To: Design
Subject: Frame for the schools' racing league

The regional education authority is tendering for a five-inch racing quadcopter frame for its schools' league: 300 a year, supplied bare. Motors, electronics and batteries come under other lots, so the frame has to take standard units:

- Motors: M3 threads on a 16 mm circle, 8 mm clear in the middle, 35 g each with propeller. Thrust is 16 N and torque 0.2 N m. The 130 mm propeller turns 22 mm above the motor's seat.
- Electronics: a stack on a 20 x 20 mm M3 pattern, 18 mm high with its nuts.
- Camera: 14 mm wide, up to 16 mm high, lens barrel up to 14 mm, M2 side screws. Its lens needs guarding.
- Video antenna: 14.6 mm head, on a thin lead whose plug passes a 3.8 mm hole.
- Receiver: 20 x 12 x 5 mm, to be sheltered from knocks and airstream.
- Battery: 0.25 kg, held by the league's 15 or 16 mm strap.

Flying mass is about 0.49 kg. On the straights the aircraft flies about 45 degrees nose down.

Targets:
- The frame weighs no more than 75 g and fits a transport tray 180 x 180 x 60 mm, without propellers.
- The propellers touch nothing at full thrust.
- It survives a 50 N knock sideways on a motor, and on the camera guard, the antenna holder and the roof.
- It can lie in a parked car at 60 °C.
- Crashes will tear motors off. Pupils must be able to repair that at the field with a single key, leaving the electronics in place.
- The tender scores spares: few kinds, and cheap.

Works cost should be about €40 a frame. Pupils will wire these aircraft, so a chafed lead shouldn't end in a short circuit if we can help it.

We have CNC mills, lathes and routers, a laser cutter, a press brake, filament and resin printers and a small moulding press. Regular suppliers cover composites, plastics and metal stock, castings, extrusions, rubber, springs, fasteners, plating and anodising.

---

**What the propellers leave for a body**

The frame has no drive of its own, so the motors set the loads. Each pulls 16 N upward at the end of an arm. At full thrust the aircraft accelerates at 64 N / 0.49 kg, and the 0.25 kg battery pulls down with 64 × 0.25 / 0.49 = 33 N. Crashes add the 50 N knocks.

I put the motors on a true X with a 194.28 mm diagonal. Neighbours are then 137.4 mm apart, and 130 mm propellers clear each other by 7.4 mm. The motor pads reach 80.2 mm from the middle, so the frame is 160.4 mm square and fits the tray. The body has to stay narrow between the discs. The boards go in the middle, the camera in front, the antenna behind and the battery underneath.

One X-shaped plate would be the simplest structure. It loses twice: one broken arm scraps all of it, and it needs a 160 mm square of thick sheet, 257 cm². Four separate arms, each in a rectangle of about 100 x 18 mm, need 73 cm². I take separate arms, all of one shape. The motor pad uses three of the motor's threads, two at the tip and one inboard toward the aircraft's middle plane. Two arms therefore lie upside down, and one spare fits every corner. Torque is no issue for three screws: 0.2 N m / 8 mm / 3 is about 8 N each.

**Arms that bend, and how far**

Carbon sheet is the usual thought for a racing arm. At roughly €1,000 per square metre, the arms alone would take about €10 of the €40 with cutting waste. Phenolic laminate costs about a tenth of that. It also insulates, which suits motor wires lying along each arm. I choose phenolic for the arms and all three plates and accept a softer frame.

That makes thickness the critical size. The plates hold the arm out to 33.5 mm from the middle, so 63.6 mm is free. The shank tapers from 9 to 7 mm. At 5 mm thick and 7 GPa it bends 16 × 63.6³ / (3 × 7000 × 83) = 2.4 mm. The end slope is 1.5 × 2.36 / 63.6 = 0.056, which leans the propeller about 1.2 mm inward. At 4 mm thick the lean would double to about 2.4 mm, more than the 2 mm I can leave at the camera guard. So the arm is 5 mm.

The weakest section in bending is at the outer clamp screw, where a 3.1 mm hole leaves 5.9 mm: 16 N × 68 mm / (5.9 × 5² / 6) = 44 MPa. The laminate bears about 125 MPa along its length, so I rout the arms that way of the sheet.

**Pulling an arm from under the boards**

Each arm is clamped between an ear of a 2 mm bottom plate and an ear of a 2 mm mid plate. Two M3 screws lie on its centre line, 29 and 14.1 mm from the middle. The inner ones are also the 20 x 20 screws that carry the boards. If they passed closed holes in the arms, the boards would have to come off at every change. Instead the root has an open vee between a short heel and a 5.5 mm wide foot, which butts against the next arm's foot. With the outer screw out and the inner one eased half a turn, the arm slides away.

It can't slide straight out, because the foot would hit the head of a standoff screw that sits in the same layer. So the foot is skewed 15 degrees, and the arm leaves along it, toward the side.

A sideways knock of 50 N on the motor puts 50 × 68 / 14.9 = 228 N on the root. At 0.8 N m each screw clamps with about 1,300 N, and friction on two faces holds about 500 N at each. Should it slip, the vee carries the load, at an estimated 60 MPa in the heel.

The front and rear roots stand 16.5 mm apart, which is the way for the battery strap. It runs over the bottom plate's 30 mm waist. Half of the 33 N hangs 5 mm outside the board screws, on 16 mm of plate: 16.5 × 5 / (16 × 2² / 6) = 8 MPa.

Nobody can hold a nut under the boards, so eight bought press nuts sit in the mid plate, flange up. Screws from below pull them tighter home.

**Hard prints on smooth posts**

Four aluminium standoffs, 25 mm long, carry a 2 mm top plate. The board screws reach 21 mm above the mid plate, which leaves 4 mm under the top plate.

The camera mount, the antenna cup and the pod over the receiver are printed. At 300 a year, even a €3,000 moulding tool would add €10 to each frame in the first year. Soft TPU would cushion crashes and could simply stretch over the posts, but it prints slowly, and a soft camera guard could be pushed into a propeller 2 mm away. PLA softens at about the car's 60 °C. PETG prints quickly and softens near 80 °C.

PETG won't stretch over a post, so its sleeves slip on: 5.1 mm bore on a 5 mm post. Each post steps down to 4.4 mm for its last 2.5 mm, and the top plate nips the sleeve's collar against that shoulder. The step is why I turn the standoffs and don't buy plain ones.

The camera looks up 45 degrees, so it sees level on the straights. Its round hood guards the lens, and the lip is eased at each side to keep 2 mm from the propellers. The antenna leans back at 35 degrees above level. With the nose 45 degrees down it stands at 80 degrees, nearly upright.

The pod is a hollow dome, 14 mm high, on the top plate's outline. Four top screws hold pod, top plate, mount and cup. They are M3 x 10, and the threads are deep enough to fly without the pod. Through the pod they take only 0.12 N m: 200 N on 16.4 mm² under each head is 12 MPa. At the 0.5 N m used without it, the PETG would see about 50 MPa and yield.

**Wires and building order**

Motor wires lie on the arms and enter at the open sides. The camera lead leaves the open back of its box, and the antenna lead passes the cup's floor to a cable tie at two slots in the top plate.

Press the nuts into the mid plate and screw the standoffs on from below. Turn it over, lay on the arms and the bottom plate, and fit the outer screws and the board screws. Stick on the rubber battery pad. Then come mount, cup, top plate and pod. The camera has to go into its mount from behind before the mount goes on. Every screw gets removable threadlocker. For the top screws it has to be a kind that doesn't crack PETG, still to be chosen.

**Against the tender**

- Tray: met, 160.4 x 160.4 x 54 mm with the pad uncompressed.
- Mass: not shown. An estimated 65 to 70 g is too near the 75 g limit; the pieces' volumes have to be summed and a first frame weighed.
- Standard units: met, with an 8 mm hole in the 16 mm motor circle, 19.8 mm of board screw above the press nuts, a 14.4 x 16.6 mm camera box with a 14.3 mm bore, 3.8 mm for the antenna's plug and 16.5 mm for the strap. An antenna head over 14.65 mm needs the cup's grip eased.
- Receiver: it fits under the pod, about 25 mm wide and 12 mm high inside, out of the airstream; shelter from knocks waits on the pod's test.
- Thrust: a single pull is met in the arms, 44 MPa against about 125. Fatigue at the notch of the screw hole has yet to be worked out; the plates' ears are to be tested.
- Propellers: 7.4 mm between them, about 3 mm to the body and 2 mm to the hood. Lean and play in the arm take about 1.4 mm of the last, so full thrust is to be tested.
- Sideways knock on a motor: met by calculation, 53 MPa in the shank and about 60 in the root, against the same 125.
- Knocks on the three prints: to be tested.
- 60 °C: the materials stand it; creep of the nipped collars, and of the pod's ears under the screw heads, is to be tested.
- Repair at the field: met by changing the arm. All the frame's screws take a 2 mm key, and the boards stay in; the motors' own screws have to suit the same key, and their leads need plugs, or a new motor means soldering. Both are to be asked of the league.
- Spares: few kinds is met, with one arm for all corners and one standoff for all posts; their price is not costed.
- Short circuits: made less likely, as phenolic arms and plates don't conduct; the screws and nuts still do.
- Cost: not costed. Material, machine time and bought parts have to be summed before release, for the €40 and for each spare. The laminate, the separate arms and the PETG prints serve it.

The price of phenolic is stiffness. A carbon arm would bend about 0.3 mm. Mine, at 6.8 N/mm with 35 g on its end, rings near 70 Hz, which the flight controller's tuning must allow for. It also breaks at about 45 N up or down on the motor, so a hard landing can cost an arm. The prints don't cushion a crash. And taking off the pod also frees the top plate, the mount and the cup.

design.py (build123d, millimetres) builds the pieces and their assembly, and ends with product, the parts list, where each made piece names the folder of its shop programs. Its other words: bodies: what moves as one, the first standing still; joins: how the copies of a body hold; joints: a tree, each at 0 in the pose drawn; after: joints that move first; holds_by: the pair that keeps a setting, or hand, or load; lifted: off the floor for this move; order: each copy with the way it comes from, and how far; show: about six seconds of the product at work; comes_out: pulls right out; carries: the load of its use; yearly: how many are made in a year; spec: the ratings, loads, sizes and flows of such a product; tools: tool points with their payload.

FILE: design.py
"""The nose points to -y."""
import math

from build123d import *


# Materials
CARBON = "phenolic laminate"
FILAMENT = "PETG"
STANDOFF_METAL = "aluminium 6061-T6"

# Layers, from the floor up
PAD_T = 4  # squeezed to half, it still keeps the battery off the screw heads
PLATE_T = 2
ARM_T = 5
STANDOFF_L = 25
BOTTOM_Z = PAD_T
ARM_Z = BOTTOM_Z + PLATE_T
MID_Z = ARM_Z + ARM_T
DECK_Z = MID_Z + PLATE_T
TOP_Z = DECK_Z + STANDOFF_L
POD_Z = TOP_Z + PLATE_T

# Screw patterns
MOTOR_DIAGONAL = 194.28
MOTOR_R = MOTOR_DIAGONAL / 2
ARM_ANGLES = (315, 225, 135, 45)  # front left, front right, rear right, rear left
STACK_PITCH = 20  # 20 x 20 M3 flight controller and speed controller standard
STACK_R = STACK_PITCH / math.sqrt(2)
CLAMP_R = 29
FRONT_POST = (12, -23.5)
REAR_POST = (10.5, 25.5)
POSTS = [(side * x, y) for x, y in (FRONT_POST, REAR_POST) for side in (1, -1)]
M3, M3_PITCH = 3, 0.5
ARM_HOLE_D = 3.1  # close clearance on M3, which locates the arm and the motor
PLATE_HOLE_D = 3.2  # ISO 273 close clearance on M3
LEAD_IN = 0.3  # at shanks, bores and thread ends
PROP_D, PROP_GAP = 130, 2  # 5.1 inch propellers, and their room to the body: full thrust and the arm's play take 1.4 of it

# Arm
MOTOR_PCD = 16  # 16 mm M3 base pattern of 22xx and 23xx motors
MOTOR_HOLE_ANGLES = (-45, 45, 135)
SHAFT_HOLE_D = 8
HUB_R, LOBE_R = 7, 3.5
TIP_NOTCH_R, SIDE_NOTCH_R, HUB_NOTCH_R = 6, 5, 3
LOBE_FLARE_R, HUB_FLARE_R = 12, 35
NECK_W, SHOULDER_W = 7, 9
SHOULDER_AT, SHOULDER_R = 32, 20

# Arm root: a vee round the stack screw, between a solid heel and a long foot that butts on the next arm's foot
FOOT_SKEW, HEEL_SKEW = 15, 30  # the vee's flanks; the arm is drawn along the foot's, so as to pass the standoff's screw
FOOT_W, FOOT_GAP = 5.5, 0.1
STRAP_WAY = 16.5  # between the front and the rear pair of roots, for a standard battery strap of 15 or 16
TOE_R, HEEL_R, INSTEP_R = 0.5, 2, 10

# Bottom and mid plates
EAR_R = 4.5
WAIST_W, WAIST_R = 30, 10
LAND_R = 4  # round each rear standoff, on the top plate round the front ones too
MID_NOSE = (9.5, -17.2, 10)  # the round in front of each front standoff
MID_FRONT_R, MID_REAR_R, MID_NOTCH_R = 16, 28, 6
MID_WINDOWS = ((0, 11), (18.5, 10), (-18.5, 8))  # y, diameter

# Top plate
TOP_FRONT_R, TOP_REAR_R, TOP_FLARE_R = 16, 13, 20
WINDOW_W, WINDOW_FRONT, WINDOW_REAR, WINDOW_CORNER_R = 16.8, -17.2, 11.8, 1.1
CROSS_Y, CROSS_W, CROSS_ANGLE = -1.4, 4.4, 28
TIE_SLOT_PITCH, TIE_SLOT_Y, TIE_SLOT_L, TIE_SLOT_W = 6.4, 20, 4.2, 2.3

# Standoff
STANDOFF_D = 5
TAP_DRILL_D = M3 - M3_PITCH
THREAD_DEPTH, DRILL_DEPTH = 9.5, 11  # takes the top screw with the pod or without
SPIGOT_D, SPIGOT_L = 4.4, 2.5
EDGE_BREAK = 0.1
DRILL_ANGLE = 118
DRILL_POINT = TAP_DRILL_D / 2 / math.tan(math.radians(DRILL_ANGLE / 2))

# Press nut and ISO 7380 M3 button head screws
# Each screw gets a drop of removable liquid threadlocker, which adds no drag while it is driven
# Screws take 0.8 N m on the arms and 0.5 N m in the standoffs; on the pod 0.12 N m, which is 200 N and 12 MPa under each head
NUT_D, NUT_T, NUT_EDGE_R = 5.6, 1.2, 0.3
NUT_HOLE_D, NUT_SHANK_L = 4.2, 1.8
NUT_SHANK_D = 4.25
HEAD_D, HEAD_H, HEAD_RIM, HEAD_FLAT_D, SOCKET_AF, SOCKET_DEPTH = 5.7, 1.65, 0.25, 2.5, 2, 1.1
STACK_SCREW_L, ARM_SCREW_L, TOP_SCREW_L = 30, 10, 10
FOOT_SCREW_L = 8

SLEEVE_BORE, COLLAR_BORE = 5.1, 4.5
COLLAR_NIP = 0.05  # the top plate beds the collar's cone this far onto the shoulder's edge, so that it can't rattle
SEAT_SLOPE = 1 / math.tan(math.radians(DRILL_ANGLE / 2))  # the cone is that of the drill's point
COLLAR_L = SPIGOT_L + COLLAR_NIP + SEAT_SLOPE * (SLEEVE_BORE - STANDOFF_D) / 2

# Camera mount: its z is the optical axis, from the open back
CAMERA_TILT = 45
CAMERA_Y, CAMERA_Z = -30.8, DECK_Z + 13.8
CAMERA_W, CAMERA_H, CAMERA_CORNER_R = 14.4, 16.6, 0.5  # room for a 14 mm nano camera, the standard width, up to 16 high
CAMERA_SCREW_AT, CAMERA_SCREW_D, CAMERA_SLOT_L = 5.7, 2.2, 3  # M2
CAMERA_FACE_AT = 8.2  # the seat for the corners of the camera's front
BOX_WALL, BOX_CORNER_R, BOX_EDGE_R, CHIN = 1.3, 2.3, 1.2, 2.6
BOX_L, BLEND_R, MOUNT_L = 8.4, 6, 16.8
HOOD_D, HOOD_BORE = 16.7, 14.3
LIP_D, LIP_LAND, LIP_EDGE_R = 17.8, 0.8, 0.5
FRONT_SLEEVE_D, WEB_R, WEB_L = 7.8, 2, 6.5
SCOOP_R, SCOOP_OUT, SCOOP_ANGLE, SCOOP_Z = 3.6, 5.2, -68, DECK_Z + 16.7  # the ball that scoops a window out of each sleeve

# Antenna cup: its z = 0 is the underside of the sleeves
REAR_SLEEVE_D, REAR_SLEEVE_L = 7.5, 7
BRIDGE_W, PLATE_GAP = 5, 0.4
CUP_TILT = 35
CUP_Y, CUP_Z = 36.2, POD_Z + 1.5  # the middle of the rim
CUP_D, CUP_L, CUP_WALL, CUP_EDGE_R = 17.6, 6, 1.4, 0.5
CUP_FLOOR_L, CUP_BACK_L, STEM_D, STEM_L, STEM_R = 1.5, 3, 7.6, 13, 2  # the cones inside and behind, and the stem
KEEL_W, KEEL_L, KEEL_ANGLE = 14, 8.2, 55
ANTENNA_D = 14.6  # the head of a 5.8 GHz lollipop antenna
GRIP_D, GRIP_L, GRIP_LEAD = ANTENNA_D - 0.1, 1.5, 0.8
COAX_D = 3.8  # passes a U.FL plug

# Pod: elliptic sections as y, half width, height
POD_ROWS = ((-32, 9, 1.2), (-28, 11, 5.2), (-23, 13.1, 9), (-16, 15.2, 12.1), (-8, 16.3, 13.6), (0, 16.7, 14),
            (8, 16.6, 13.7), (16, 15.7, 12.5), (23, 14.1, 10), (31, 11.4, 4))
POD_SINK = 1  # the sections' middle lies this far under the rim
POD_WALL = 1.8
POD_EAR_T, POD_POCKET_D, POD_HOLE_D, POD_EDGE_R = 2, 6.4, 3.4, 0.3
POD_NOSE_Y = -30.5
ARCH_R, ARCH_RISE = 9.6, 5.1  # the arch over the hood, about a line this far above the optical axis
POD_REAR_R = 11  # the hollow that clears the antenna cup

# Battery pad
PAD_W, PAD_L, PAD_RELIEF_R, PAD_CORNER_R = 24, 29, 3.3, 1


def polar(r, angle, x=0, y=0):
    return x + r * math.cos(math.radians(angle)), y + r * math.sin(math.radians(angle))


STACK_HOLES = [polar(STACK_R, a) for a in ARM_ANGLES]
CLAMP_HOLES = [polar(CLAMP_R, a) for a in ARM_ANGLES]
MOTORS = [polar(MOTOR_R, a) for a in ARM_ANGLES]
MOTOR_HOLES = [polar(MOTOR_PCD / 2, a, MOTOR_R) for a in MOTOR_HOLE_ANGLES]
CAMERA_AXIS = Location((0, CAMERA_Y, CAMERA_Z), (90 - CAMERA_TILT, 0, 0))
MOUNT_PLACE = CAMERA_AXIS * Pos(0, 0, -CAMERA_SCREW_AT)
CUP_PLACE = Pos(0, REAR_POST[1], TOP_Z - REAR_SLEEVE_L)
CUP_AXIS = Location((0, CUP_Y, CUP_Z), (CUP_TILT - 90, 0, 0))


def hollow(a, b, r):
    """The concave round of radius r that touches the rounds a and b. A round is (x, y, radius), negative if concave."""
    reach_a, reach_b, span = a[2] + r, b[2] + r, math.dist(a[:2], b[:2])
    turn = math.acos((reach_a**2 + span**2 - reach_b**2) / (2 * reach_a * span))
    return *polar(reach_a, math.degrees(math.atan2(b[1] - a[1], b[0] - a[0]) - turn), *a[:2]), -r


def mirrored(rounds):
    return [(-x, y, r) for x, y, r in reversed(rounds)]


def outline(rounds):
    """The face whose edge runs anticlockwise over these rounds and their common tangents."""
    normals = []
    for a, b in zip(rounds, rounds[1:] + rounds[:1]):
        lean = round((a[2] - b[2]) / math.dist(a[:2], b[:2]), 12)
        normals.append(math.degrees(math.atan2(b[1] - a[1], b[0] - a[0]) - math.acos(lean)))
    with BuildSketch(mode=Mode.PRIVATE) as sketch:
        with BuildLine():
            for k, (x, y, r) in enumerate(rounds):
                enter, leave, after = normals[k - 1], normals[k], rounds[(k + 1) % len(rounds)]
                sweep = (leave - enter) % (360 if r > 0 else -360)
                ThreePointArc(*[polar(r, enter + share * sweep, x, y) for share in (0, 0.5, 1)])
                tangent = polar(r, leave, x, y), polar(after[2], leave, *after[:2])
                if math.dist(*tangent) > 1e-4:
                    Line(*tangent)
        make_face()
    return sketch.sketch


def flare(round_, r, side):
    """The concave round that leads from the arm's neck onto a round of the motor pad."""
    y = side * (NECK_W / 2 + r)
    return round_[0] - math.sqrt((round_[2] + r) ** 2 - (y - round_[1]) ** 2), y, -r


def in_corner(a, b, r):
    """The round of radius r in the corner of two straight edges, each (angle of its outward normal, distance from the origin)."""
    (ax, ay), (bx, by) = polar(1, a[0]), polar(1, b[0])
    across = ax * by - ay * bx
    return ((a[1] - r) * by - (b[1] - r) * ay) / across, ((b[1] - r) * ax - (a[1] - r) * bx) / across, r


def arm_root():
    """The rounds of the root, from the foot's side of the shank round to the heel's side."""
    def past_screw(angle, gap):
        return angle, STACK_R * math.cos(math.radians(angle)) + gap

    notch_r = ARM_HOLE_D / 2
    foot_side, heel_side = (90, SHOULDER_W / 2), (-90, SHOULDER_W / 2)
    foot_back, foot_face = past_screw(90 - FOOT_SKEW, notch_r + FOOT_W), past_screw(-90 - FOOT_SKEW, -notch_r)
    heel_face, butt, strap = past_screw(90 + HEEL_SKEW, -notch_r), (135, -FOOT_GAP / 2), (-135, -STRAP_WAY / 2)
    return [in_corner(foot_side, foot_back, -INSTEP_R), in_corner(foot_back, butt, TOE_R), in_corner(butt, strap, TOE_R),
            in_corner(strap, foot_face, HEEL_R), (STACK_R, 0, -notch_r), in_corner(heel_face, strap, TOE_R), in_corner(strap, heel_side, HEEL_R)]


def arm_outline():
    hub = (MOTOR_R, 0, HUB_R)
    tip_a, tip_b, inner = [(x, y, LOBE_R) for x, y in MOTOR_HOLES]
    shoulder_y = SHOULDER_W / 2 - SHOULDER_R
    return outline([
        *arm_root(), (SHOULDER_AT, -shoulder_y, SHOULDER_R),
        flare(hub, HUB_FLARE_R, -1), hub, hollow(hub, tip_a, HUB_NOTCH_R), tip_a, hollow(tip_a, tip_b, TIP_NOTCH_R),
        tip_b, hollow(tip_b, inner, SIDE_NOTCH_R), inner, flare(inner, LOBE_FLARE_R, 1), (SHOULDER_AT, shoulder_y, SHOULDER_R)])


def flank():
    """The rounds of the left side of both clamp plates: front ear, waist, rear ear."""
    x = WAIST_W / 2 + WAIST_R
    y = x - (EAR_R + WAIST_R) * math.sqrt(2)
    return [(*CLAMP_HOLES[0], EAR_R), (x, -y, -WAIST_R), (x, y, -WAIST_R), (*CLAMP_HOLES[3], EAR_R)]


def bottom_outline():
    side = flank()[:-1]
    end = [(-y, x, r) for x, y, r in side]  # front and rear are like the sides
    return outline(side + end + [(-x, -y, r) for x, y, r in side + end])


def symmetric(side, front_r, rear_r):
    """A plate from the rounds of its left side, with a concave front and rear edge."""
    other = mirrored(side)
    return outline(side + [hollow(side[-1], other[0], rear_r)] + other + [hollow(other[-1], side[0], front_r)])


def mid_outline():
    rear, ears = (*REAR_POST, LAND_R), flank()
    side = [MID_NOSE, hollow(MID_NOSE, ears[0], MID_NOTCH_R), *ears, hollow(ears[-1], rear, MID_NOTCH_R), rear]
    return symmetric(side, MID_FRONT_R, MID_REAR_R)


def top_outline(rear_r=TOP_REAR_R):
    x = REAR_POST[0] + LAND_R + TOP_FLARE_R
    y = FRONT_POST[1] + math.sqrt((LAND_R + TOP_FLARE_R) ** 2 - (x - FRONT_POST[0]) ** 2)
    return symmetric([(*FRONT_POST, LAND_R), (x, y, -TOP_FLARE_R), (*REAR_POST, LAND_R)], TOP_FRONT_R, rear_r)


def top_windows():
    """Four triangles that leave an X, and two slots for the antenna lead's tie."""
    with BuildSketch(mode=Mode.PRIVATE) as windows:
        with Locations((0, WINDOW_FRONT)):
            Rectangle(WINDOW_W, WINDOW_REAR - WINDOW_FRONT, align=(Align.CENTER, Align.MIN))
        with Locations((0, CROSS_Y)):
            for side in (1, -1):
                Rectangle(CROSS_W, 2 * (WINDOW_REAR - WINDOW_FRONT), rotation=side * CROSS_ANGLE, mode=Mode.SUBTRACT)
        fillet(windows.vertices(), WINDOW_CORNER_R)
        with Locations((TIE_SLOT_PITCH / 2, TIE_SLOT_Y), (-TIE_SLOT_PITCH / 2, TIE_SLOT_Y)):
            SlotOverall(TIE_SLOT_L, TIE_SLOT_W, rotation=90)
    return windows.sketch


def make_arm():
    with BuildPart() as arm:
        extrude(arm_outline(), ARM_T, dir=(0, 0, 1))
        with Locations((MOTOR_R, 0)):
            Hole(SHAFT_HOLE_D / 2)
        with Locations((CLAMP_R, 0), *MOTOR_HOLES):
            Hole(ARM_HOLE_D / 2)
    return arm.part


def make_bottom_plate():
    with BuildPart() as plate:
        extrude(bottom_outline(), PLATE_T, dir=(0, 0, 1))
        with Locations(*STACK_HOLES, *CLAMP_HOLES):
            Hole(PLATE_HOLE_D / 2)
    return plate.part


def make_mid_plate():
    with BuildPart() as plate:
        extrude(mid_outline(), PLATE_T, dir=(0, 0, 1))
        for y, d in MID_WINDOWS:
            with Locations((0, y)):
                Hole(d / 2)
        with Locations(*POSTS):
            Hole(PLATE_HOLE_D / 2)
        with Locations(*STACK_HOLES, *CLAMP_HOLES):  # square-edged, so that the whole flange bears; the lead-in is on the nut
            Hole(NUT_HOLE_D / 2)
    return plate.part


def make_top_plate():
    with BuildPart() as plate:
        extrude(top_outline(), PLATE_T, dir=(0, 0, 1))
        extrude(top_windows(), PLATE_T, dir=(0, 0, 1), mode=Mode.SUBTRACT)
        with Locations(*POSTS):
            Hole(PLATE_HOLE_D / 2)
    return plate.part


def make_standoff():
    r, spigot_r, shoulder = STANDOFF_D / 2, SPIGOT_D / 2, STANDOFF_L - SPIGOT_L
    with BuildPart() as standoff:
        with BuildSketch(Plane.XZ):
            Polygon((0, 0), (r - EDGE_BREAK, 0), (r, EDGE_BREAK), (r, shoulder), (spigot_r, shoulder),
                    (spigot_r, STANDOFF_L - EDGE_BREAK), (spigot_r - EDGE_BREAK, STANDOFF_L), (0, STANDOFF_L), align=None)
        revolve(axis=Axis.Z)
        # A tapped hole in each end
        with BuildSketch(Plane.XZ):
            Polygon((0, 0), (M3 / 2 + LEAD_IN / 2, 0), (M3 / 2, LEAD_IN / 2), (M3 / 2, THREAD_DEPTH), (TAP_DRILL_D / 2, THREAD_DEPTH),
                    (TAP_DRILL_D / 2, DRILL_DEPTH), (0, DRILL_DEPTH + DRILL_POINT), align=None)
            mirror(about=Plane.XZ.offset(-STANDOFF_L / 2))
        revolve(axis=Axis.Z, mode=Mode.SUBTRACT)
    return standoff.part


def sleeve_bore(length):
    """The bore of a sleeve, down from its collar at z = 0, with a conical seat and a lead-in at its mouth."""
    r, collar_r = SLEEVE_BORE / 2, COLLAR_BORE / 2
    with BuildPart(mode=Mode.PRIVATE) as bore:
        with BuildSketch(Plane.XZ):
            Polygon((0, 0), (0, -length), (r + LEAD_IN, -length), (r, LEAD_IN - length), (r, -COLLAR_L),
                    (collar_r, SEAT_SLOPE * (r - collar_r) - COLLAR_L), (collar_r, 0), align=None)
        revolve(axis=Axis.Z)
    return bore.part


def make_camera_mount():
    frame = MOUNT_PLACE.inverse()
    post_x, post_y = FRONT_POST
    cheek_x, box_h, chin = CAMERA_W / 2 + BOX_WALL, CAMERA_H + CHIN + 2 * BOX_WALL, (0, -CHIN / 2)
    web_y = post_y - math.sqrt((FRONT_SLEEVE_D / 2 + WEB_R) ** 2 - (post_x - cheek_x - WEB_R) ** 2)
    under_top = Plane(frame * Pos(0, 0, TOP_Z))
    with BuildPart() as shell:
        # Camera box, which blends into the round hood
        with BuildSketch(Plane.XZ):
            Polygon((0, 0), (box_h, 0), (box_h, BOX_L), (HOOD_D / 2, BOX_L), (HOOD_D / 2, MOUNT_L), (0, MOUNT_L), align=None)
            fillet(vertices().group_by(Axis.X)[1].sort_by(Axis.Y)[0], BLEND_R)
        revolve(axis=Axis.Z)
        with BuildSketch():
            with Locations(chin):
                RectangleRounded(2 * cheek_x, box_h, BOX_CORNER_R)
        extrude(amount=MOUNT_L, mode=Mode.INTERSECT)
        fillet(shell.faces().filter_by(GeomType.TORUS)[0].edges().filter_by(GeomType.CIRCLE, reverse=True), BOX_EDGE_R)
        # Flared lip
        with BuildSketch(Plane.XZ) as lip:
            with BuildLine():
                lip_foot, lip_edge = (HOOD_D / 2, BOX_L + BLEND_R), (LIP_D / 2, MOUNT_L - LIP_LAND)
                Polyline(lip_edge, (LIP_D / 2, MOUNT_L), (0, MOUNT_L), (0, BOX_L + BLEND_R), lip_foot)
                TangentArc(lip_foot, lip_edge, tangent=(0, 1))
            make_face()
            fillet(lip.vertices().group_by(Axis.Y)[-1].sort_by(Axis.X)[-1], LIP_EDGE_R)
        revolve(axis=Axis.Z)
    with BuildPart() as seat:  # a cone, so that only its four corners overhang
        with Locations((0, 0, CAMERA_FACE_AT)):
            Cone(CAMERA_H / 2 - LEAD_IN, 0, CAMERA_H / 2 - LEAD_IN, align=(Align.CENTER, Align.CENTER, Align.MIN))
        Box(CAMERA_W, box_h, 2 * MOUNT_L, mode=Mode.INTERSECT)
    with BuildPart() as mount:
        # Web that blends one sleeve into the cheek
        with BuildSketch(under_top):
            Polygon((cheek_x - BOX_WALL, web_y), (cheek_x + WEB_R, web_y), FRONT_POST, (cheek_x - BOX_WALL, post_y), align=None)
            with Locations((cheek_x + WEB_R, web_y)):
                Circle(WEB_R, mode=Mode.SUBTRACT)
        extrude(amount=-STANDOFF_L)
        with Locations(chin):
            Box(4 * post_x, box_h, WEB_L, align=(Align.CENTER, Align.CENTER, Align.MIN), mode=Mode.INTERSECT)
        # Sleeve, cut off flush with the back, and its window
        with BuildSketch(under_top):
            with Locations(FRONT_POST):
                Circle(FRONT_SLEEVE_D / 2)
        extrude(amount=-STANDOFF_L)
        split(bisect_by=Plane.XY)
        with Locations(frame * Location((*polar(SCOOP_OUT, SCOOP_ANGLE, *FRONT_POST), SCOOP_Z), (0, 0, SCOOP_ANGLE))):
            Sphere(SCOOP_R, mode=Mode.SUBTRACT)
        mirror(about=Plane.YZ)
        add(shell.part)
        # Room for the camera and its lens
        with BuildSketch():
            with Locations(chin):
                RectangleRounded(CAMERA_W, CAMERA_H + CHIN, CAMERA_CORNER_R)
        with BuildSketch(Plane.XY.offset(CAMERA_FACE_AT)):
            RectangleRounded(CAMERA_W, CAMERA_H, CAMERA_CORNER_R)
        loft(mode=Mode.SUBTRACT)
        add(seat.part, mode=Mode.SUBTRACT)
        with Locations((0, 0, MOUNT_L)):
            CounterSinkHole(HOOD_BORE / 2, HOOD_BORE / 2 + LEAD_IN, depth=MOUNT_L - CAMERA_FACE_AT, counter_sink_angle=90)
        with BuildSketch(Plane.YZ):
            with Locations((0, CAMERA_SCREW_AT)):
                SlotOverall(CAMERA_SLOT_L, CAMERA_SCREW_D, rotation=90)
        extrude(amount=cheek_x + WEB_R / 2, both=True, mode=Mode.SUBTRACT)
        # The lip is eased at each side where a propeller passes
        with Locations(*[frame * Pos(x, y, CAMERA_Z) for x, y in MOTORS[:2]]):
            Cylinder(PROP_D / 2 + PROP_GAP, 2 * STANDOFF_L, mode=Mode.SUBTRACT)
        with Locations(*[frame * Pos(x, y, TOP_Z) for x, y in POSTS[:2]]):
            add(sleeve_bore(STANDOFF_L), mode=Mode.SUBTRACT)
        mouths = [wire for face in mount.faces().filter_by(Plane.XY).group_by(Axis.Z)[0] for wire in face.inner_wires()]
        chamfer([edge for wire in mouths if abs(wire.center().X) > cheek_x for edge in wire.edges()], LEAD_IN)
    return mount.part


def make_antenna_cup():
    rim = Plane(CUP_PLACE.inverse() * CUP_AXIS)
    section = Plane(rim.location * Location(Plane.XZ))
    sleeves = [(x, 0, REAR_SLEEVE_L) for x, _ in POSTS[2:]]
    r, bore, floor, neck = CUP_D / 2, CUP_D / 2 - CUP_WALL, CUP_L - CUP_WALL, CUP_L + CUP_BACK_L
    with BuildPart() as cup:
        # Keel from the bridge to the back of the cup
        with BuildSketch():
            with Locations((0, BRIDGE_W / 2)):
                Trapezoid(KEEL_W, KEEL_L, KEEL_ANGLE, align=(Align.CENTER, Align.MIN))
        extrude(amount=REAR_SLEEVE_L)
        split(bisect_by=rim.offset(CUP_EDGE_R - CUP_L), keep=Keep.BOTTOM)
        # Cup and stem
        with BuildSketch(section) as wall:
            Polygon((0, 0), (0, -STEM_L), (STEM_D / 2, -STEM_L), (STEM_D / 2, -neck), (r, -CUP_L), (r, 0), align=None)
            fillet(wall.vertices().group_by(Axis.X)[1].sort_by(Axis.Y)[-1], STEM_R)
            fillet(wall.vertices().group_by(Axis.X)[-1], CUP_EDGE_R)
        revolve(axis=rim.location.z_axis)
        # Bridge and sleeves
        with BuildSketch():
            Rectangle(2 * REAR_POST[0], BRIDGE_W)
            with Locations(*[place[:2] for place in sleeves]):
                Circle(REAR_SLEEVE_D / 2)
        extrude(amount=REAR_SLEEVE_L)
        split(bisect_by=Plane.XY)
        # Room for the top plate's rear edge
        with BuildSketch(Plane(CUP_PLACE.inverse() * Pos(0, 0, TOP_Z))):
            add(top_outline())
            offset(amount=PLATE_GAP)
        extrude(amount=PLATE_T, mode=Mode.SUBTRACT)
        # Bore with three beads for the antenna's head, its lead-in and floor, and the way for the lead
        with BuildSketch(rim):
            Circle(bore)
            RegularPolygon(GRIP_D / 2, 3, major_radius=False, rotation=90, mode=Mode.INTERSECT)
        extrude(amount=-GRIP_L, mode=Mode.SUBTRACT)
        with BuildSketch(section):
            inner = GRIP_D / 2 - EDGE_BREAK
            Polygon((0, 0), (0, -2 * STEM_L), (COAX_D / 2, -2 * STEM_L), (COAX_D / 2, -floor - CUP_FLOOR_L),
                    (bore, -floor), (bore, -GRIP_L), (inner, -GRIP_L), (inner, -GRIP_LEAD), (bore + LEAD_IN / 2, 0), align=None)
        revolve(axis=rim.location.z_axis, mode=Mode.SUBTRACT)
        with Locations(*sleeves):
            add(sleeve_bore(REAR_SLEEVE_L), mode=Mode.SUBTRACT)
    return cup.part


def dome(wall=0):
    """The pod's skin, or with a wall the room inside it, which leaves the nose solid."""
    rows = POD_ROWS[1:] if wall else POD_ROWS
    with BuildPart(mode=Mode.PRIVATE) as body:
        for k, (y, half, high) in enumerate(rows):
            before, after = rows[max(k - 1, 0)], rows[min(k + 1, len(rows) - 1)]
            slope = (after[2] - before[2]) / (after[0] - before[0])
            with BuildSketch(Plane.XZ.offset(-y)):
                with Locations((0, -POD_SINK)):
                    Ellipse(half - wall, high + POD_SINK - wall * math.hypot(1, slope))
        loft()
    return body.part


def make_pod():
    arch = Plane(Pos(0, 0, -POD_Z) * CAMERA_AXIS * Pos(0, ARCH_RISE, 0))
    high = 2 * max(row[2] for row in POD_ROWS)
    ears = top_outline(POD_REAR_R)
    with BuildSketch() as plan:
        add(ears)
        with Locations((0, POD_NOSE_Y)):
            Rectangle(2 * FRONT_POST[0], FRONT_POST[1] + LAND_R - POD_NOSE_Y, align=(Align.CENTER, Align.MIN))
    with BuildSketch() as inside:
        add(ears)
        offset(amount=-POD_WALL)
        with Locations(*POSTS):
            Circle(POD_POCKET_D / 2 + POD_WALL, mode=Mode.SUBTRACT)
    with BuildPart() as room:  # open below, for the radio receiver on the top plate
        add(dome(POD_WALL))
        extrude(inside.sketch, high, dir=(0, 0, 1), mode=Mode.INTERSECT)
        with Locations(arch):
            Cylinder(ARCH_R + POD_WALL, 2 * high, mode=Mode.SUBTRACT)
    with BuildPart() as pod:
        add(dome())
        extrude(plan.sketch, high, dir=(0, 0, 1), mode=Mode.INTERSECT)
        extrude(ears, POD_EAR_T, dir=(0, 0, 1))
        with Locations(arch):
            Cylinder(ARCH_R, 2 * high, mode=Mode.SUBTRACT)
        add(room.part, mode=Mode.SUBTRACT)
        with Locations(*[(x, y, high) for x, y in POSTS]):
            CounterBoreHole(POD_HOLE_D / 2, POD_POCKET_D / 2, high - POD_EAR_T)
        fillet(pod.edges(Select.LAST).filter_by(GeomType.BSPLINE).filter_by_position(Axis.Z, 2 * POD_EAR_T, high), POD_EDGE_R)
    return pod.part


def pad_outline():
    """A cross that lies between the heads of the stack screws."""
    with BuildSketch(mode=Mode.PRIVATE) as pad:
        Rectangle(PAD_W, PAD_L)
        relief = STACK_PITCH + 2 * PAD_RELIEF_R
        with GridLocations(2 * STACK_PITCH, 2 * STACK_PITCH, 2, 2):
            RectangleRounded(relief, relief, PAD_RELIEF_R, mode=Mode.SUBTRACT)
        fillet([v for v in pad.vertices() if abs(v.X) > PAD_W / 2 - 0.01 or abs(v.Y) > PAD_L / 2 - 0.01], PAD_CORNER_R)
    return pad.sketch


def make_battery_pad():
    with BuildPart() as pad:
        extrude(pad_outline(), PAD_T, dir=(0, 0, 1))
    return pad.part


def make_press_nut():
    with BuildPart() as nut:
        Cylinder(NUT_D / 2, NUT_T, align=(Align.CENTER, Align.CENTER, Align.MIN))
        fillet(nut.edges().sort_by(Axis.Z)[-1], NUT_EDGE_R)
        Cylinder(NUT_SHANK_D / 2, NUT_SHANK_L, align=(Align.CENTER, Align.CENTER, Align.MAX))
        chamfer(nut.edges().sort_by(Axis.Z)[0], LEAD_IN)
        with Locations((0, 0, NUT_T)):
            CounterSinkHole(M3 / 2, M3 / 2 + LEAD_IN, counter_sink_angle=90)
    return nut.part


def make_screw(length):
    with BuildPart() as screw:
        with BuildSketch(Plane.XZ):
            with BuildLine():
                Polyline((HEAD_FLAT_D / 2, HEAD_H), (0, HEAD_H), (0, -length), (M3 / 2 - LEAD_IN, -length),
                         (M3 / 2, LEAD_IN - length), (M3 / 2, 0), (HEAD_D / 2, 0), (HEAD_D / 2, HEAD_RIM))
                RadiusArc((HEAD_FLAT_D / 2, HEAD_H), (HEAD_D / 2, HEAD_RIM), HEAD_D / 2)
            make_face()
        revolve(axis=Axis.Z)
        with BuildSketch(Plane.XY.offset(HEAD_H)):
            RegularPolygon(SOCKET_AF / 2, 6, major_radius=False)
        extrude(amount=-SOCKET_DEPTH, mode=Mode.SUBTRACT)
    return screw.part


def arm_place(angle):
    """One shape serves all four corners: two arms lie upside down, so that each third motor hole faces the middle."""
    return Rot(0, 0, angle) * (Pos(0, 0, ARM_Z) if angle % 180 < 90 else Location((0, 0, MID_Z), (180, 0, 0)))


def arm_way(angle):
    """The way that the arm at this corner is drawn out: along its foot."""
    return list(Plane(arm_place(angle) * Rot(0, 0, -FOOT_SKEW)).x_dir)


def from_below(x, y, z):
    return Location((x, y, z), (180, 0, 0))


if __name__ == "__main__":
    arm, standoff, nut = make_arm(), make_standoff(), make_press_nut()
    stack_screw, arm_screw, foot_screw, top_screw = map(make_screw, (STACK_SCREW_L, ARM_SCREW_L, FOOT_SCREW_L, TOP_SCREW_L))
    assembly = Compound(children=[
        Pos(0, 0, MID_Z) * make_mid_plate(),  # Mid plate-1
        Pos(0, 0, BOTTOM_Z) * make_bottom_plate(),  # Bottom plate-1
        Pos(0, 0, TOP_Z) * make_top_plate(),  # Top plate-1
        *[arm_place(angle) * arm for angle in ARM_ANGLES],  # Arm
        *[Pos(x, y, DECK_Z) * nut for x, y in CLAMP_HOLES + STACK_HOLES],  # Press nut
        *[Pos(x, y, DECK_Z) * standoff for x, y in POSTS],  # Standoff
        *[from_below(x, y, MID_Z) * foot_screw for x, y in POSTS],  # Standoff screw
        *[from_below(x, y, BOTTOM_Z) * stack_screw for x, y in STACK_HOLES],  # Stack screw
        *[from_below(x, y, BOTTOM_Z) * arm_screw for x, y in CLAMP_HOLES],  # Arm screw
        *[Pos(x, y, POD_Z + POD_EAR_T) * top_screw for x, y in POSTS],  # Top screw
        MOUNT_PLACE * make_camera_mount(),  # Camera mount-1
        CUP_PLACE * make_antenna_cup(),  # Antenna cup-1
        Pos(0, 0, POD_Z) * make_pod(),  # Pod-1
        Pos(0, 0, BOTTOM_Z - PAD_T) * make_battery_pad(),  # Battery pad-1
    ])

UP, DOWN = [0, 0, 1], [0, 0, -1]
CARBON_LOOK, PRINT_LOOK, SCREW_LOOK = "#38393b plastic", "#f23a12 plastic", "nickel steel"


def copies(name, count=4):
    return [f"{name}-{k + 1}" for k in range(count)]


def m3_thread(start, end):
    return {"male": False, "d": M3, "pitch": M3_PITCH, "from": [0, 0, start], "to": [0, 0, end]}


def screw_joint(name, at, axis, turns):
    return {"name": name, "type": "screw", "on": "frame", "moves": name, "at": at, "axis": axis, "pitch": M3_PITCH,
            "range": [0, 360 * turns], "comes_out": True, "lifted": axis == DOWN}


CORNERS = ("front left", "front right", "rear right", "rear left")
ARM_SCREW_TURNS, TOP_SCREW_TURNS = 22, 78
ARM_SCREWS_OUT = {f"{corner} arm screw": 360 * ARM_SCREW_TURNS for corner in CORNERS}
TOP_SCREWS_OUT = {f"top screw {k + 1}": 360 * TOP_SCREW_TURNS for k in range(len(POSTS))}
ARM_PULL, POD_LIFT, TOP_LIFT, MOUNT_LIFT, CUP_LIFT = 30, 28, 22, 17, 10
TOP_OFF = {"pod": POD_LIFT, "top plate": TOP_LIFT}
PARTS_OUT = {**{f"{corner} arm": ARM_PULL for corner in CORNERS}, **TOP_OFF, "camera mount": MOUNT_LIFT, "antenna cup": CUP_LIFT}
THRUST_N, FLYING_KG, BATTERY_KG = 16, 0.49, 0.25  # of each motor; with all that the buyer fits; a six-cell pack
KNOCK_N = 50

product = {
    "name": "JS-3 quadcopter frame with aero pod",
    "yearly": 300,
    "pieces": {
        "Arm": {"folder": "arm", "material": CARBON, "finish": CARBON_LOOK},
        "Bottom plate": {"folder": "bottom_plate", "material": CARBON, "finish": CARBON_LOOK},
        "Mid plate": {"folder": "mid_plate", "material": CARBON, "finish": CARBON_LOOK},
        "Top plate": {"folder": "top_plate", "material": CARBON, "finish": CARBON_LOOK},
        "Standoff": {"folder": "standoff", "material": STANDOFF_METAL, "finish": "#141416 anodised",
                     "threads": [m3_thread(0, THREAD_DEPTH), m3_thread(STANDOFF_L, STANDOFF_L - THREAD_DEPTH)]},
        "Camera mount": {"folder": "camera_mount", "material": FILAMENT, "finish": PRINT_LOOK},
        "Antenna cup": {"folder": "antenna_cup", "material": FILAMENT, "finish": PRINT_LOOK},
        "Pod": {"folder": "pod", "material": FILAMENT, "finish": PRINT_LOOK},
        "Battery pad": {"folder": "battery_pad", "material": "rubber", "finish": "black rubber"},
        "Press nut": {"bought": "knurled press nut M3 for 2 mm carbon plate", "material": "stainless steel 304",
                      "finish": "stainless steel", "grams": 0.25, "threads": [m3_thread(NUT_T, -NUT_SHANK_L)]},
        "Stack screw": {"bought": f"ISO7380 M3x{STACK_SCREW_L}", "finish": SCREW_LOOK},
        "Arm screw": {"bought": f"ISO7380 M3x{ARM_SCREW_L}", "finish": SCREW_LOOK},
        "Standoff screw": {"bought": f"ISO7380 M3x{FOOT_SCREW_L}", "finish": SCREW_LOOK},
        "Top screw": {"bought": f"ISO7380 M3x{TOP_SCREW_L}", "finish": SCREW_LOOK},
    },
    "bodies": {"frame": ["Mid plate-1"], "pod": ["Pod-1"], "top plate": ["Top plate-1"],
               "camera mount": ["Camera mount-1"], "antenna cup": ["Antenna cup-1"],
               **{f"{corner} arm": [name] for corner, name in zip(CORNERS, copies("Arm"))},
               **{f"{corner} arm screw": [name] for corner, name in zip(CORNERS, copies("Arm screw"))},
               **{f"top screw {k + 1}": [name] for k, name in enumerate(copies("Top screw"))}},
    "joins": [
        *[[nut, "Mid plate-1", "press"] for nut in copies("Press nut", 8)],
        ["Battery pad-1", "Bottom plate-1", "glue"],  # self-adhesive
    ],
    # The frame has no powered joint: these are the pieces that come off for service
    # An arm is clamped, and slides only once its stack screw is eased half a turn too, which is no joint here
    # The four top screws clamp pod, top plate, camera mount and antenna cup; a hand holds these only while the screws are out
    # Arm screws leave their thread after 6 turns and top screws after 12; the rest of each range is a straight pull
    "joints": [
        *[screw_joint(f"{corner} arm screw", (*place, BOTTOM_Z), DOWN, ARM_SCREW_TURNS) for corner, place in zip(CORNERS, CLAMP_HOLES)],
        *[{"name": f"{corner} arm", "type": "slide", "on": "frame", "moves": f"{corner} arm", "at": [*place, ARM_Z + ARM_T / 2],
           "axis": arm_way(angle), "range": [0, ARM_PULL], "comes_out": True, "lifted": True, "after": {f"{corner} arm screw": 360 * ARM_SCREW_TURNS}}
          for corner, place, angle in zip(CORNERS, CLAMP_HOLES, ARM_ANGLES)],
        *[screw_joint(f"top screw {k + 1}", (*place, POD_Z), UP, TOP_SCREW_TURNS) for k, place in enumerate(POSTS)],
        {"name": "pod", "type": "slide", "on": "frame", "moves": "pod", "at": [0, 0, POD_Z], "axis": UP, "range": [0, POD_LIFT],
         "comes_out": True, "holds_by": "hand", "after": TOP_SCREWS_OUT},
        {"name": "top plate", "type": "slide", "on": "frame", "moves": "top plate", "at": [0, 0, TOP_Z], "axis": UP, "range": [0, TOP_LIFT],
         "comes_out": True, "holds_by": "hand", "after": {**TOP_SCREWS_OUT, "pod": POD_LIFT}},
        *[{"name": name, "type": "slide", "on": "frame", "moves": name, "at": [0, post[1], TOP_Z], "axis": UP, "range": [0, lift],
           "comes_out": True, "holds_by": "hand", "after": {**TOP_SCREWS_OUT, **TOP_OFF}}
          for name, post, lift in (("camera mount", FRONT_POST, MOUNT_LIFT), ("antenna cup", REAR_POST, CUP_LIFT))],
    ],
    "order": [
        {"put": ["Mid plate-1"]},
        {"put": copies("Press nut", 8), "from": UP, "travel": 10},
        {"put": copies("Standoff"), "from": UP, "travel": 10},
        {"put": copies("Standoff screw"), "from": DOWN, "travel": 15},
        # With the frame upside down, the arms are laid on the mid plate, foot to foot, and the bottom plate on them
        *[{"put": [name], "from": DOWN, "travel": 15} for name in copies("Arm")],
        {"put": ["Bottom plate-1"], "from": DOWN, "travel": 15},
        {"put": copies("Arm screw"), "from": DOWN, "travel": 15},
        {"put": copies("Stack screw"), "from": DOWN, "travel": 35},
        {"put": ["Battery pad-1"], "from": DOWN, "travel": 10},
        # A camera goes into its mount from behind while the mount is off the standoffs
        {"put": ["Camera mount-1"], "from": UP, "travel": 30},
        {"put": ["Antenna cup-1"], "from": UP, "travel": 15},
        {"put": ["Top plate-1"], "from": UP, "travel": 20},
        {"put": ["Pod-1"], "from": UP, "travel": 20},
        {"put": copies("Top screw"), "from": UP, "travel": 20},
    ],
    "show": [
        {"move": {**ARM_SCREWS_OUT, **TOP_SCREWS_OUT}, "seconds": 1.3},
        {"move": PARTS_OUT, "seconds": 1.7},
        {"move": dict.fromkeys(PARTS_OUT, 0), "seconds": 1.7},
        {"move": dict.fromkeys([*ARM_SCREWS_OUT, *TOP_SCREWS_OUT], 0), "seconds": 1.3},
    ],
    # The frame is sold bare: motors, boards, camera, antenna, battery and their cables are the buyer's
    # Propellers of 130 clear the body by 3 and the lens hood by 2
    "tools": [{"on": "Bottom plate-1", "at": [0, 0, 0], "payload_kg": BATTERY_KG}],
    "carries": [{"on": ["Bottom plate-1"], "newtons": round(4 * THRUST_N * BATTERY_KG / FLYING_KG)}],  # the battery's pull at full thrust
    "spec": {
        "grams": 65,
        "size": [160, 160, 50 + PAD_T],
        "mates": [["Arm-1", f"PCD {MOTOR_PCD}"], ["Mid plate-1", f"holes {STACK_PITCH}"]],
        "loads": [
            *[{"on": name, "newtons": THRUST_N, "way": UP, "at": [*motor, MID_Z]} for name, motor in zip(copies("Arm"), MOTORS)],
            *[{"on": "Arm-1", "newtons": KNOCK_N, "way": [*polar(1, ARM_ANGLES[0] + side), 0], "at": [*MOTORS[0], MID_Z]} for side in (90, -90)],
            {"on": "Pod-1", "newtons": KNOCK_N, "way": DOWN, "at": [0, 0, POD_Z + max(row[2] for row in POD_ROWS)]},
            {"on": "Camera mount-1", "newtons": KNOCK_N, "way": [0, 1, 0], "at": list((MOUNT_PLACE * Pos(0, -LIP_D / 2, MOUNT_L)).position)},
            *[{"on": "Antenna cup-1", "newtons": KNOCK_N, "way": DOWN, "at": list((CUP_AXIS * Pos(0, side * CUP_D / 2, 0)).position)} for side in (-1, 1)],
            {"on": "Antenna cup-1", "newtons": KNOCK_N, "way": list(-Plane(CUP_AXIS).z_dir), "at": list((CUP_AXIS * Pos(CUP_D / 2, 0, 0)).position)},
        ],
    },
}
